To: design
From: engineering manager
Subject: kick-off, small finger plane

Violin makers and repairers keep asking our dealers for a finger plane with a convex sole. They use it to trim fingerboards, bridges, linings and bass bars, and to work in shallow hollows. They pinch the body between thumb and forefinger and push it in short strokes, for hours at a time. We plan on 3,000 a year.

What it has to do:
- Cut 8 mm wide, within 0.1 mm, which is the size the trade asks for.
- Work in hollows down to 100 mm radius along the stroke and 28 mm across it.
- Take shavings from 0.05 to 0.2 mm thick. For figured maple, the opening ahead of the edge should be no more than 1 mm anywhere.
- Hold its setting against a 30 N push along the blade.
- Let the user take the blade out for honing and clamp it again without tools. Assume 0.10 N m from finger and thumb on anything that is turned. That must not bend any part.
- Give at least 15 mm of blade to hone away.

Size and feel:
- The body is no more than 33 mm long and 14 mm wide.
- The whole tool, ready to cut, goes into a tool-roll pocket 55 mm long and 35 mm high.
- It weighs at least 25 g, so that it sits steadily in the cut.
- Hands are often damp. The surfaces that are gripped must not rust. The blade may be oiled.

Factory cost should stay under 25 euros, complete.

We are a small hand-tool works with milling, turning, grinding, broaching, presswork and polishing. Our regular suppliers do laser cutting, heat treatment, forging, sand, die and investment casting, plating, plastics moulding, springs and standard fasteners.

# The design

**What the hollow and the hand ask**

The sole has to be tighter than the tightest hollow. I take 90 mm radius along the stroke and 25 mm across, against 100 and 28. Its lowest point goes 2 mm behind the middle of the body, about 8 mm behind the cutting edge. Standing on that point, the plane holds its edge 0.25 mm above a flat bench. The price is that the user has to tip the toe down to cut, by about 5° for the full depth.

I put the blade at 40°, bevel down. Tipped into the cut, it meets the wood at about 45°. A 30° bevel keeps 10° of clearance even before tipping; a 35° bed would leave 5°. At 50° the same blade would stand 0.25 + 46.5 × sin 50° = 35.9 mm high and miss the pocket. A bevel-up blade on a 15° bed is the other option, but 1 mm behind the line where bed and sole would meet, its brass lip would be only 0.27 mm thick, against 0.84 mm at 40°, before the sole's curve thins either.

The 25 g minimum and the damp hands settle the body's material. The body holds about 2.3 cm³ of metal and the other pieces weigh about 14.5 g. In aluminium the body is 6 g and the tool under 21 g, which is too light. Carbon steel is heavy enough but rusts under the fingers. Brass gives nearly 20 g of body and needs no plating.

**Holding a blade without a tool**

A wedge under a crossbar is cheapest, but it takes a tap to set and another to release, and each tap can shift the blade. A screw through a slotted blade clamps it in one place only, and the slot takes away steel that could be honed. I choose a lever cap: a bar hooked under a cross pin, with a thumbscrew through its tail. The screw pushes down on the blade, the tail rises, and the nose presses near the edge. The blade is then held in two places and stays a plain strip.

The nose bears 3.1 mm behind the edge and the screw 22.2 mm behind it. The bed lies under the screw, and the nose is only 0.4 mm ahead of the bevel's heel, so the clamp hardly bends the blade. The arms about the pin are 7.6 mm to the nose and 11.6 mm to the screw.

The blade brings oil to the thread, whose friction can then fall to 0.10. At 0.10 N m, an oiled M3 × 0.5 screw would press with 100 N mm / 0.235 mm = 425 N. That puts about 340 MPa in the cap and 420 MPa in the pin, more than either can take. I make the screw M4 × 0.7, which gives 100 / 0.316 = 316 N. The nose gets 316 × 11.6 / 7.6 = 482 N, and the pin carries about 800 N. With a dry thread, friction 0.30, the pin load drops to about 340 N. Friction of 0.15 on the bed alone then holds 340 × 0.15 = 51 N, 1.7 times the 30 N push. If the bed is oily and the thread dry, friction of 0.10 leaves 34 N.

The oiled thread is the strength case. The cap is 3.3 mm thick under its groove: 316 × 11.6 / (8 × 3.3² / 6) = 252 MPa, against about 310 MPa yield in half-hard free-cutting brass. At 2.5 mm it would see 440 MPa and bend.

The pin is 2.5 mm C260 rod. If the cap bears at its edges and the pin is free to turn at mid-wall, bending is 400 × 1.2 / 1.53 = 313 MPa, against about 360 MPa. A 2 mm pin would see about 610 MPa. A thicker pin takes away wall above it and room below it. This case also sets the walls. At the full 14 mm body width they would be 2.8 mm thick, the pin's arm would grow to 1.6 mm and its stress to 417 MPa. I make them 2.0 mm, which gives a 12.4 mm body.

To release the cap, the user backs the screw off about one and a half turns. The cap lies flat on the blade, its 3.5 mm land passes the 3.63 mm gap under the pin, and it slides out. The tail is 4.0 mm thick, so the groove's rear wall stops against the pin when the cap goes back in.

I leave out a depth adjuster. It would add small threaded parts to a 25 euro tool, and friction already holds the setting. The user slides or taps the blade to depth and levels the edge within 0.4 mm of side play.

**Getting a cutter to the bed**

The body is an oval tub, 29 mm long. Its rim is 9.5 mm high at the toe, so shavings get out, and 13.7 mm from the pin back, so there is metal over the pin. Milled from a 29 × 12.4 × 13.7 mm block, more than half the brass would become chips. Die-casting tools are hard to pay back at 3,000 a year. I have it investment cast in CC754S, with 0.5 mm of stock on sole and bed, and leave the rest of the throat as cast.

The bed is milled from the open throat. Seen square to the bed, the round toe hides its two lower corners, so the tool is a T-slot cutter on a thin neck. A crossbar cast with the body would stand in its way. That is why the pin is a separate piece, fitted after milling.

The mouth is broached square. Even a 2 mm end mill would leave corners that touch the blade when it lies to one side. The front lip is 0.38 mm ahead of the edge in the middle and 0.73 mm at the corners, because the edge is curved. The bed's 40° alone would make that curve 25 × sin 40° = 16 mm in the blade's plane; but the sole slopes 5° there, so following it takes 25 × sin 45° = 17.7 mm, and the edge is ground to that.

The pin is parted from drawn rod and riveted into recesses 3.0 mm across and 0.6 mm deep, then sanded level, so nothing is felt in the grip. The blade is O1 tool steel, laser cut, hardened throughout and ground, with the bevel ground last. It hones on ordinary stones. The cap is milled from flat C360 bar. The thumbscrew is turned from straight-knurled C360 rod, so its ribs cost no operation. A standard knurled screw with a chamfered end would still need its tip rounded. I buy in no finished parts, only castings, bar, laser-cut blanks and heat treatment.

Assembly starts with the cleaned body. The pin goes through both walls and is peened with a spacer between them, and the cheeks are sanded over its ends. The blade goes on the bed, bevel down. The cap slides over it and under the pin, and the screw goes in last. Each tool takes a test shaving and is shipped with its edge withdrawn.

**Where it stands, and where it is tight**

- Volume: casting and bar work suit 3,000 a year. Capacity is still to be confirmed.
- Cut width: met only in a 28 mm hollow, and on geometry. The 8.0 mm edge takes a 0.2 mm shaving there over its full width. At 0.05 mm a 16 mm edge would cut under 7 mm wide; the 17.7 mm edge has its corners 0.05 − 8 × (1/25 − 1/28) = 0.016 mm deep, and still cuts the full 8 mm. Missed on flat wood: there the curved edge cuts only about 6 mm wide even at 0.2 mm. An edge that fits the hollow needs 4² / 56 = 0.29 mm there, so I ask the engineering manager: is a second, flatter plane wanted?
- Hollows: met, with 90 and 25 mm radii.
- Shavings and opening: met on geometry. At 0.2 mm of projection the gap in the middle is 0.30 mm, and at 0.05 mm the corners open to 0.81 mm. Tearing and clogging are to be tested.
- 30 N push: met by calculation, at 34 N with a dry thread and an oily bed.
- 0.10 N m without bending: not shown yet, and to be tested. Cap and pin pass on paper at the 316 N of an oiled thread, with 252 MPa of 310 in the cap and 313 MPa of 360 in the pin. But with the cap against one wall the pin reaches about 350 MPa, so it must be tested with oil on the thread. The wall over the pin is 1.6 mm high, and only 1.3 mm over its heads, with the hole's centre 1.1 diameters from the rim. It sees about 66 MPa in shear, and cast CC754S yields at about 46 to 69 (80 to 120 in tension). So the wall may give: the rim over the pin must be raised, or a stronger casting brass chosen, before release.
- No tools for honing: met. One and a half turns of the thumbscrew free the cap, and loosening takes less than the 0.10 N m of tightening.
- Honing length: met, about 20 mm before the screw nears the blade's arched end.
- Body: met, 29 × 12.4 mm.
- Pocket: met, 45.3 mm long and 30.1 mm high.
- Mass: met, 34 g.
- Rust: met for the gripped surfaces. The blade needs oil.
- Hours in the hand: not shown. The rim's edges are still square in the model; they need rounding, and makers have to try the grip.
- Cost: not costed, so the 25 euros are open until supplier prices and shop times are added up. The near-shape casting, the knurled rod and the missing adjuster all serve it.

Some weak spots remain. Set to project 0.3 mm, beyond the brief, the edge leaves only about 0.2 mm of mouth. The lip behind the mouth thins to 0.38 mm at the sides, and the nose's 482 N reaches it through the bevel's heel. Its bending is still to be worked out; if it yields, the mouth's rear edge and the nose must move back. A loosened blade has no stop and can slide out either way, and cut a hand. The leaflet must tell the user to hold the blade while backing off the screw, but that doesn't close the hazard: the plane needs a catch for the blade, which isn't in the model yet. On the widest castings the rivet heads come out only just flush. Pliers on the thumbscrew will bend the cap: with an oiled thread it yields right through at about 0.18 N m.

**Flat wood is still open**

The model that follows is the plane for hollows only. A flatter one isn't in it: that waits for the manager's answer, and its sole and edge radii would have to be worked out.

design.py (build123d, millimetres) builds the pieces and their assembly, and ends with product, the parts list, where each made piece names the folder of its shop programs.

FILE: design.py
"""Brass finger plane with a convex sole and an 8 mm blade."""
from math import cos, pi, radians, sin, sqrt, tan

from build123d import *


# Body: an investment casting whose throat stays as cast, but for the milled bed; the toe points to -x
LENGTH, WIDTH, HEIGHT = 29.0, 12.4, 13.7
TOE_HEIGHT, TOE_WALL = 9.5, 2.5
RISE_X, TURN_X, TURN_Z, CREASE_X = -11.1, -5.6, 11.3, -1.6  # the rim's S-curve
CREASE_R = 1.0  # blends it into the level part
CHANNEL = 8.4  # between the side walls, which guide blade and cap
SOLE_R, CROWN_X = 90.0, 2.0  # the sole's curve along the plane, and its lowest place
SOLE_CROSS_R = 25.0  # its curve across the plane
BED_ANGLE, BED_X = 40.0, -3.3  # the bed's slope, and where it would meet z = 0
FLOOR, FLOOR_R = 2.5, 1.0  # ahead of the mouth, and its fillet
MOUTH_X, MOUTH_LENGTH = -4.4, 4.2  # the slot across the sole; its square corners clear the blade's

# Cross pin: riveted into both walls, and sanded level with them
PIN_D = 2.5
SINK_D = 3.0  # its heads
SINK_DEPTH, DRILL_POINT = 0.6, 118.0  # the drilled recesses that the heads fill

BLADE_LENGTH, BLADE_WIDTH, BLADE_THICK, BLADE_ARCH_R = 46.5, 8.0, 2.0, 7.0
BEVEL, EDGE_R = 30.0, 17.7  # on the bed, the edge's curve follows the sole
EDGE_AT = -2.0  # along the bed: the edge stands 0.1 below the sole

# Lever cap: lengths run from its nose; its underside is flat
CAP_LENGTH, CAP_WIDTH, CAP_THICK, CAP_ARCH_R = 23.5, 8.0, 4.0, 9.0
NOSE_LENGTH, NOSE_R = 2.9, 15.0
FOOT = 1.0  # the nose starts as a 45 degree ramp for the shaving
GROOVE_AT, GROOVE_R = 7.6, 2.0
LAND_THICK = 3.5  # ahead of the groove
WAIST = 3.3  # the metal left under the pin carries the clamp's bending
SCREW_AT = 19.2
NOSE_AT, CAP_TILT = 1.1, 2.5  # where the nose bears along the bed, and the cap's angle to the blade

# Thumbscrew
THREAD_D, PITCH = 4.0, 0.7  # ISO metric M4, 6g in 6H; drawn plain at the major diameter
SHANK = 12.0  # from the tip to the head
HEAD_D, RIM_HEIGHT = 10.0, 2.6
DOME_D, DOME_STEP, DOME_HEIGHT = 8.4, 0.3, 1.5
CROWN_D, CROWN_RISE = 5.6, 0.4  # the dome's flatter middle
RIBS, RIB_DEPTH = 30, 0.25  # the straight knurl, which comes with the drawn rod
TIP_R = 3.0  # rounded, so that it doesn't walk the blade sideways
RELIEF_D, RELIEF_WIDTH = 3.0, 1.5  # the thread's run-out

# Frames: x runs up the slope, z stands square to it
BED = Pos(BED_X, 0, 0) * Rot(0, -BED_ANGLE, 0)
CAP = BED * Pos(NOSE_AT, 0, BLADE_THICK) * Rot(0, -CAP_TILT, 0)
PIN_AT = (CAP * Pos(GROOVE_AT, 0, WAIST + PIN_D / 2)).position
PIN = Location(PIN_AT, (-90, 0, 0))
TIP_PROUD = SCREW_AT * tan(radians(CAP_TILT)) - TIP_R * (1 / cos(radians(CAP_TILT)) - 1)
SCREW = CAP * Pos(SCREW_AT, 0, -TIP_PROUD)


def on_bed(x):
    """The bed's (x, z) at x."""
    return x, (x - BED_X) * tan(radians(BED_ANGLE))


def make_throat():
    """The room between the walls, down to the floor and the bed."""
    with BuildPart() as throat:
        with BuildSketch(Plane.XZ):
            heel = on_bed(LENGTH / 2)
            Polygon((-LENGTH, FLOOR), (MOUTH_X, FLOOR), on_bed(MOUTH_X), heel, (-LENGTH, heel[1]), align=None)
        extrude(amount=WIDTH, both=True)
        with BuildSketch():
            with Locations((TOE_WALL - LENGTH / 2, 0)):
                SlotOverall(2 * LENGTH, CHANNEL, align=(Align.MIN, Align.CENTER))
        extrude(amount=2 * HEIGHT, both=True, mode=Mode.INTERSECT)
        floor = throat.edges().filter_by_position(Axis.Z, FLOOR - 0.01, FLOOR + 0.01)
        fillet(floor - floor.filter_by(Axis.Y), FLOOR_R)
    return throat.part


def make_outside():
    """The body's walls, sole and rim, still solid."""
    with BuildPart() as outside:
        with BuildSketch(Plane.XY.offset(HEIGHT)):
            SlotOverall(LENGTH, WIDTH)
        extrude(amount=-2 * HEIGHT)
        # convex sole
        with BuildSketch(Plane.YZ.offset(CROWN_X)):
            with Locations((0, SOLE_CROSS_R)):
                Circle(SOLE_CROSS_R)
        revolve(axis=Axis((CROWN_X, 0, SOLE_R), (0, 1, 0)), mode=Mode.INTERSECT)
        # low toe
        with BuildSketch(Plane.XZ):
            with BuildLine():
                level = Line((-LENGTH, TOE_HEIGHT), (RISE_X, TOE_HEIGHT))
                hollow = TangentArc(level @ 1, (TURN_X, TURN_Z), tangent=level % 1)
                crest = TangentArc(hollow @ 1, (CREASE_X, HEIGHT), tangent=hollow % 1)
                Polyline(crest @ 1, (-LENGTH, HEIGHT), level @ 0)
            make_face()
        extrude(amount=WIDTH, both=True, mode=Mode.SUBTRACT)
        fillet(outside.edges().filter_by(Axis.Y).group_by(Axis.Z)[-1], CREASE_R)
    return outside.part


def make_body():
    with BuildPart() as body:
        add(make_outside())
        add(make_throat(), mode=Mode.SUBTRACT)
        # mouth
        with BuildSketch():
            with Locations((MOUTH_X, 0)):
                Rectangle(MOUTH_LENGTH, CHANNEL)
        extrude(amount=FLOOR + FLOOR_R, mode=Mode.SUBTRACT)
        # recessed pin holes, in line through both walls
        add(PIN * make_cross_pin(), mode=Mode.SUBTRACT)
    return body.part


def make_cross_pin():
    with BuildPart() as pin:
        Cylinder(PIN_D / 2, WIDTH)
        under_head, taper = WIDTH / 2 - SINK_DEPTH, (SINK_D - PIN_D) / 2 / tan(radians(DRILL_POINT / 2))
        with Locations(Plane.XY.offset(under_head), Plane.YX.offset(under_head)):
            Cylinder(SINK_D / 2, SINK_DEPTH, align=(Align.CENTER, Align.CENTER, Align.MIN))
            Cone(PIN_D / 2, SINK_D / 2, taper, align=(Align.CENTER, Align.CENTER, Align.MAX))
    return pin.part


def arched_strip(length, width, radius):
    """A strip along +x whose far end is arched."""
    with BuildSketch() as strip:
        side = length - radius + sqrt(radius**2 - width**2 / 4)
        with BuildLine():
            Polyline((side, width / 2), (0, width / 2), (0, -width / 2), (side, -width / 2))
            ThreePointArc((side, -width / 2), (length, 0), (side, width / 2))
        make_face()
    return strip.sketch


def make_blade():
    with BuildPart() as blade:
        with BuildSketch():
            add(arched_strip(BLADE_LENGTH, BLADE_WIDTH, BLADE_ARCH_R))
        extrude(amount=BLADE_THICK)
        # curved bevel, toward the bed
        heel_r = EDGE_R - BLADE_THICK / tan(radians(BEVEL))
        with BuildSketch(Plane.YZ.offset(EDGE_R)):
            Polygon((heel_r, 0), (2 * EDGE_R, 0), (2 * EDGE_R, BLADE_THICK), (EDGE_R, BLADE_THICK), align=None)
        revolve(axis=Axis((EDGE_R, 0, 0), (0, 0, 1)), revolution_arc=180, mode=Mode.SUBTRACT)
    return blade.part


def make_lever_cap():
    with BuildPart() as cap:
        with BuildSketch():
            add(arched_strip(CAP_LENGTH, CAP_WIDTH, CAP_ARCH_R))
        extrude(amount=CAP_THICK)
        with BuildSketch(Plane.XZ):
            with BuildLine():
                nose = RadiusArc((FOOT, FOOT), (NOSE_LENGTH, LAND_THICK), NOSE_R)
                Polyline(nose @ 1, (GROOVE_AT, LAND_THICK), (GROOVE_AT, CAP_THICK), (CAP_LENGTH, CAP_THICK), (CAP_LENGTH, 0), (0, 0), nose @ 0)
            make_face()
            with Locations((GROOVE_AT, WAIST + GROOVE_R)):
                Circle(GROOVE_R, mode=Mode.SUBTRACT)
        extrude(amount=CAP_WIDTH, both=True, mode=Mode.INTERSECT)
        with Locations((SCREW_AT, 0, CAP_THICK)):
            Hole(THREAD_D / 2)
    return cap.part


def ribbed_outline():
    """The roots and crests of the knurl, in turn."""
    radii = [HEAD_D / 2 - RIB_DEPTH, HEAD_D / 2] * RIBS
    return [(r * cos(k * pi / RIBS), r * sin(k * pi / RIBS)) for k, r in enumerate(radii)]


def make_thumbscrew():
    r, top = THREAD_D / 2, SHANK + RIM_HEIGHT
    apex = top + DOME_HEIGHT
    with BuildPart() as screw:
        with BuildSketch(Plane.XZ):
            with BuildLine():
                tip = TangentArc((0, 0), (r, TIP_R - sqrt(TIP_R**2 - r**2)), tangent=(1, 0))
                crown = TangentArc((0, apex), (CROWN_D / 2, apex - CROWN_RISE), tangent=(1, 0))
                dome = TangentArc(crown @ 1, (DOME_D / 2, top + DOME_STEP), tangent=crown % 1)
                Polyline(tip @ 1, (r, SHANK - RELIEF_WIDTH), (RELIEF_D / 2, SHANK - RELIEF_WIDTH), (RELIEF_D / 2, SHANK),
                         (DOME_D / 2, SHANK), dome @ 1)
                Line(crown @ 0, tip @ 0)
            make_face()
        revolve(axis=Axis.Z)
        with BuildSketch(Plane.XY.offset(SHANK)):
            Polygon(*ribbed_outline(), align=None)
        extrude(amount=RIM_HEIGHT)
    return screw.part


if __name__ == "__main__":
    assembly = Compound(children=[
        Location() * make_body(),  # Body-1
        PIN * make_cross_pin(),  # Cross pin-1
        BED * Pos(EDGE_AT, 0, 0) * make_blade(),  # Blade-1
        CAP * make_lever_cap(),  # Lever cap-1
        SCREW * make_thumbscrew(),  # Thumbscrew-1
    ])

    up_bed, off_cap = Plane(BED).x_dir, Plane(CAP).z_dir
    past_pin = GROOVE_AT + PIN_D / 2
    product = {
        "name": "Brass finger plane, 8 mm",
        "yearly": 3000,
        "pieces": {
            "Body": {"folder": "body", "material": "brass CC754S", "finish": "brass"},
            "Cross pin": {"folder": "cross_pin", "material": "brass C260", "finish": "brass", "set": True},
            "Blade": {"folder": "blade", "material": "tool steel O1", "finish": "steel"},
            "Lever cap": {"folder": "lever_cap", "material": "brass C360", "finish": "brass", "threads": [
                {"male": False, "d": THREAD_D, "pitch": PITCH, "from": [SCREW_AT, 0, 0], "to": [SCREW_AT, 0, CAP_THICK]}]},
            "Thumbscrew": {"folder": "thumbscrew", "material": "brass C360", "finish": "brass", "threads": [
                {"male": True, "d": THREAD_D, "pitch": PITCH, "from": [0, 0, 0], "to": [0, 0, SHANK - RELIEF_WIDTH]}]},
        },
        "bodies": {"frame": ["Body-1", "Cross pin-1"], "blade": ["Blade-1"], "cap": ["Lever cap-1"], "screw": ["Thumbscrew-1"]},
        "joins": [["Cross pin-1", "Body-1", "stake"]],
        "joints": [
            # The cap stands on its nose. The screw lifts its tail until the groove meets the pin, and the nose then pinches the blade.
            # Loosened, it sinks flat on the blade and slides up it; once its nose has passed the pin, it is free.
            {"name": "lever", "type": "turn-slide", "on": "frame", "moves": "cap", "at": CAP.position, "axis": up_bed, "about": [0, 1, 0],
             "range": {"slide": [0, past_pin], "turn": [0, CAP_TILT]}, "after": {"clamp": 540, "lever.turn": CAP_TILT},
             "comes_out": True, "holds_by": ["Lever cap-1", "Cross pin-1"]},
            {"name": "clamp", "type": "screw", "on": "cap", "moves": "screw", "at": SCREW.position, "axis": off_cap,
             "pitch": PITCH, "range": [0, 2700], "comes_out": True},
            # The depth is set with the plane in the hand. There is no stop: once loosened, the blade slides out either way.
            # Friction holds it on the bed, under the cap's nose as well as under the screw's tip
            {"name": "depth", "type": "slide", "on": "frame", "moves": "blade", "at": BED.position, "axis": up_bed,
             "range": [-47, 25], "lifted": True, "after": {"clamp": 180}, "comes_out": True,
             "holds_by": ["Thumbscrew-1", "Blade-1"]},
        ],
        "followers": [{"joint": "lever.turn", "between": ["Thumbscrew-1", "Blade-1"], "toward": 1}],
        "stops": [{"joint": "clamp", "at": 0, "between": ["Thumbscrew-1", "Blade-1"]},
                  {"joint": "lever.turn", "at": 0, "between": ["Lever cap-1", "Cross pin-1"]},
                  {"joint": "lever.turn", "at": CAP_TILT, "between": ["Lever cap-1", "Blade-1"]}],
        "order": [
            {"put": ["Body-1"]},
            # the pin is riveted with a spacer between the walls, and the cheeks are then sanded again over its ends
            {"put": ["Cross pin-1"], "from": [0, -1, 0], "travel": 15},
            {"put": ["Blade-1"], "from": up_bed, "travel": 30},
            {"put": ["Lever cap-1"], "turn": {"at": CAP.position, "axis": [0, 1, 0], "angle": CAP_TILT}, "from": up_bed, "travel": 25},
            {"put": ["Thumbscrew-1"], "from": off_cap, "travel": 8},
        ],
        # the sole rolls from toe to heel; it also rolls sideways, and left alone it rests 2 degrees back
        "rocks": {"axis": [0, 1, 0], "centre": [CROWN_X, 0, SOLE_R], "range": [-10, 8]},
        "spec": {"size": [None, WIDTH, None], "grams": 34, "loads": [
            {"joint": "clamp", "newton_metres": 0.1},
            {"on": "Thumbscrew-1", "newtons": 30, "way": [-1, 0, 0], "at": (SCREW * Pos(0, 0, SHANK + RIM_HEIGHT / 2)).position},
            {"on": "Blade-1", "newtons": 30, "way": up_bed, "at": (BED * Pos(EDGE_AT, 0, BLADE_THICK)).position}]},
        "show": [
            {"move": {"clamp": 540}, "seconds": 0.9},
            {"move": {"lever.slide": past_pin}, "seconds": 0.6},
            {"move": {"lever.slide": 0}, "seconds": 0.6},
            {"move": {"depth": 6}, "seconds": 0.5},
            {"move": {"depth": 0}, "seconds": 0.6},
            {"move": {"clamp": 0}, "seconds": 0.9},
            {"move": {"rock": -5}, "seconds": 0.5},
            {"move": {"rock": 3}, "seconds": 0.6},
            {"move": {"rock": -5}, "seconds": 0.6},
            {"move": {"rock": 0}, "seconds": 0.5},
        ],
    }
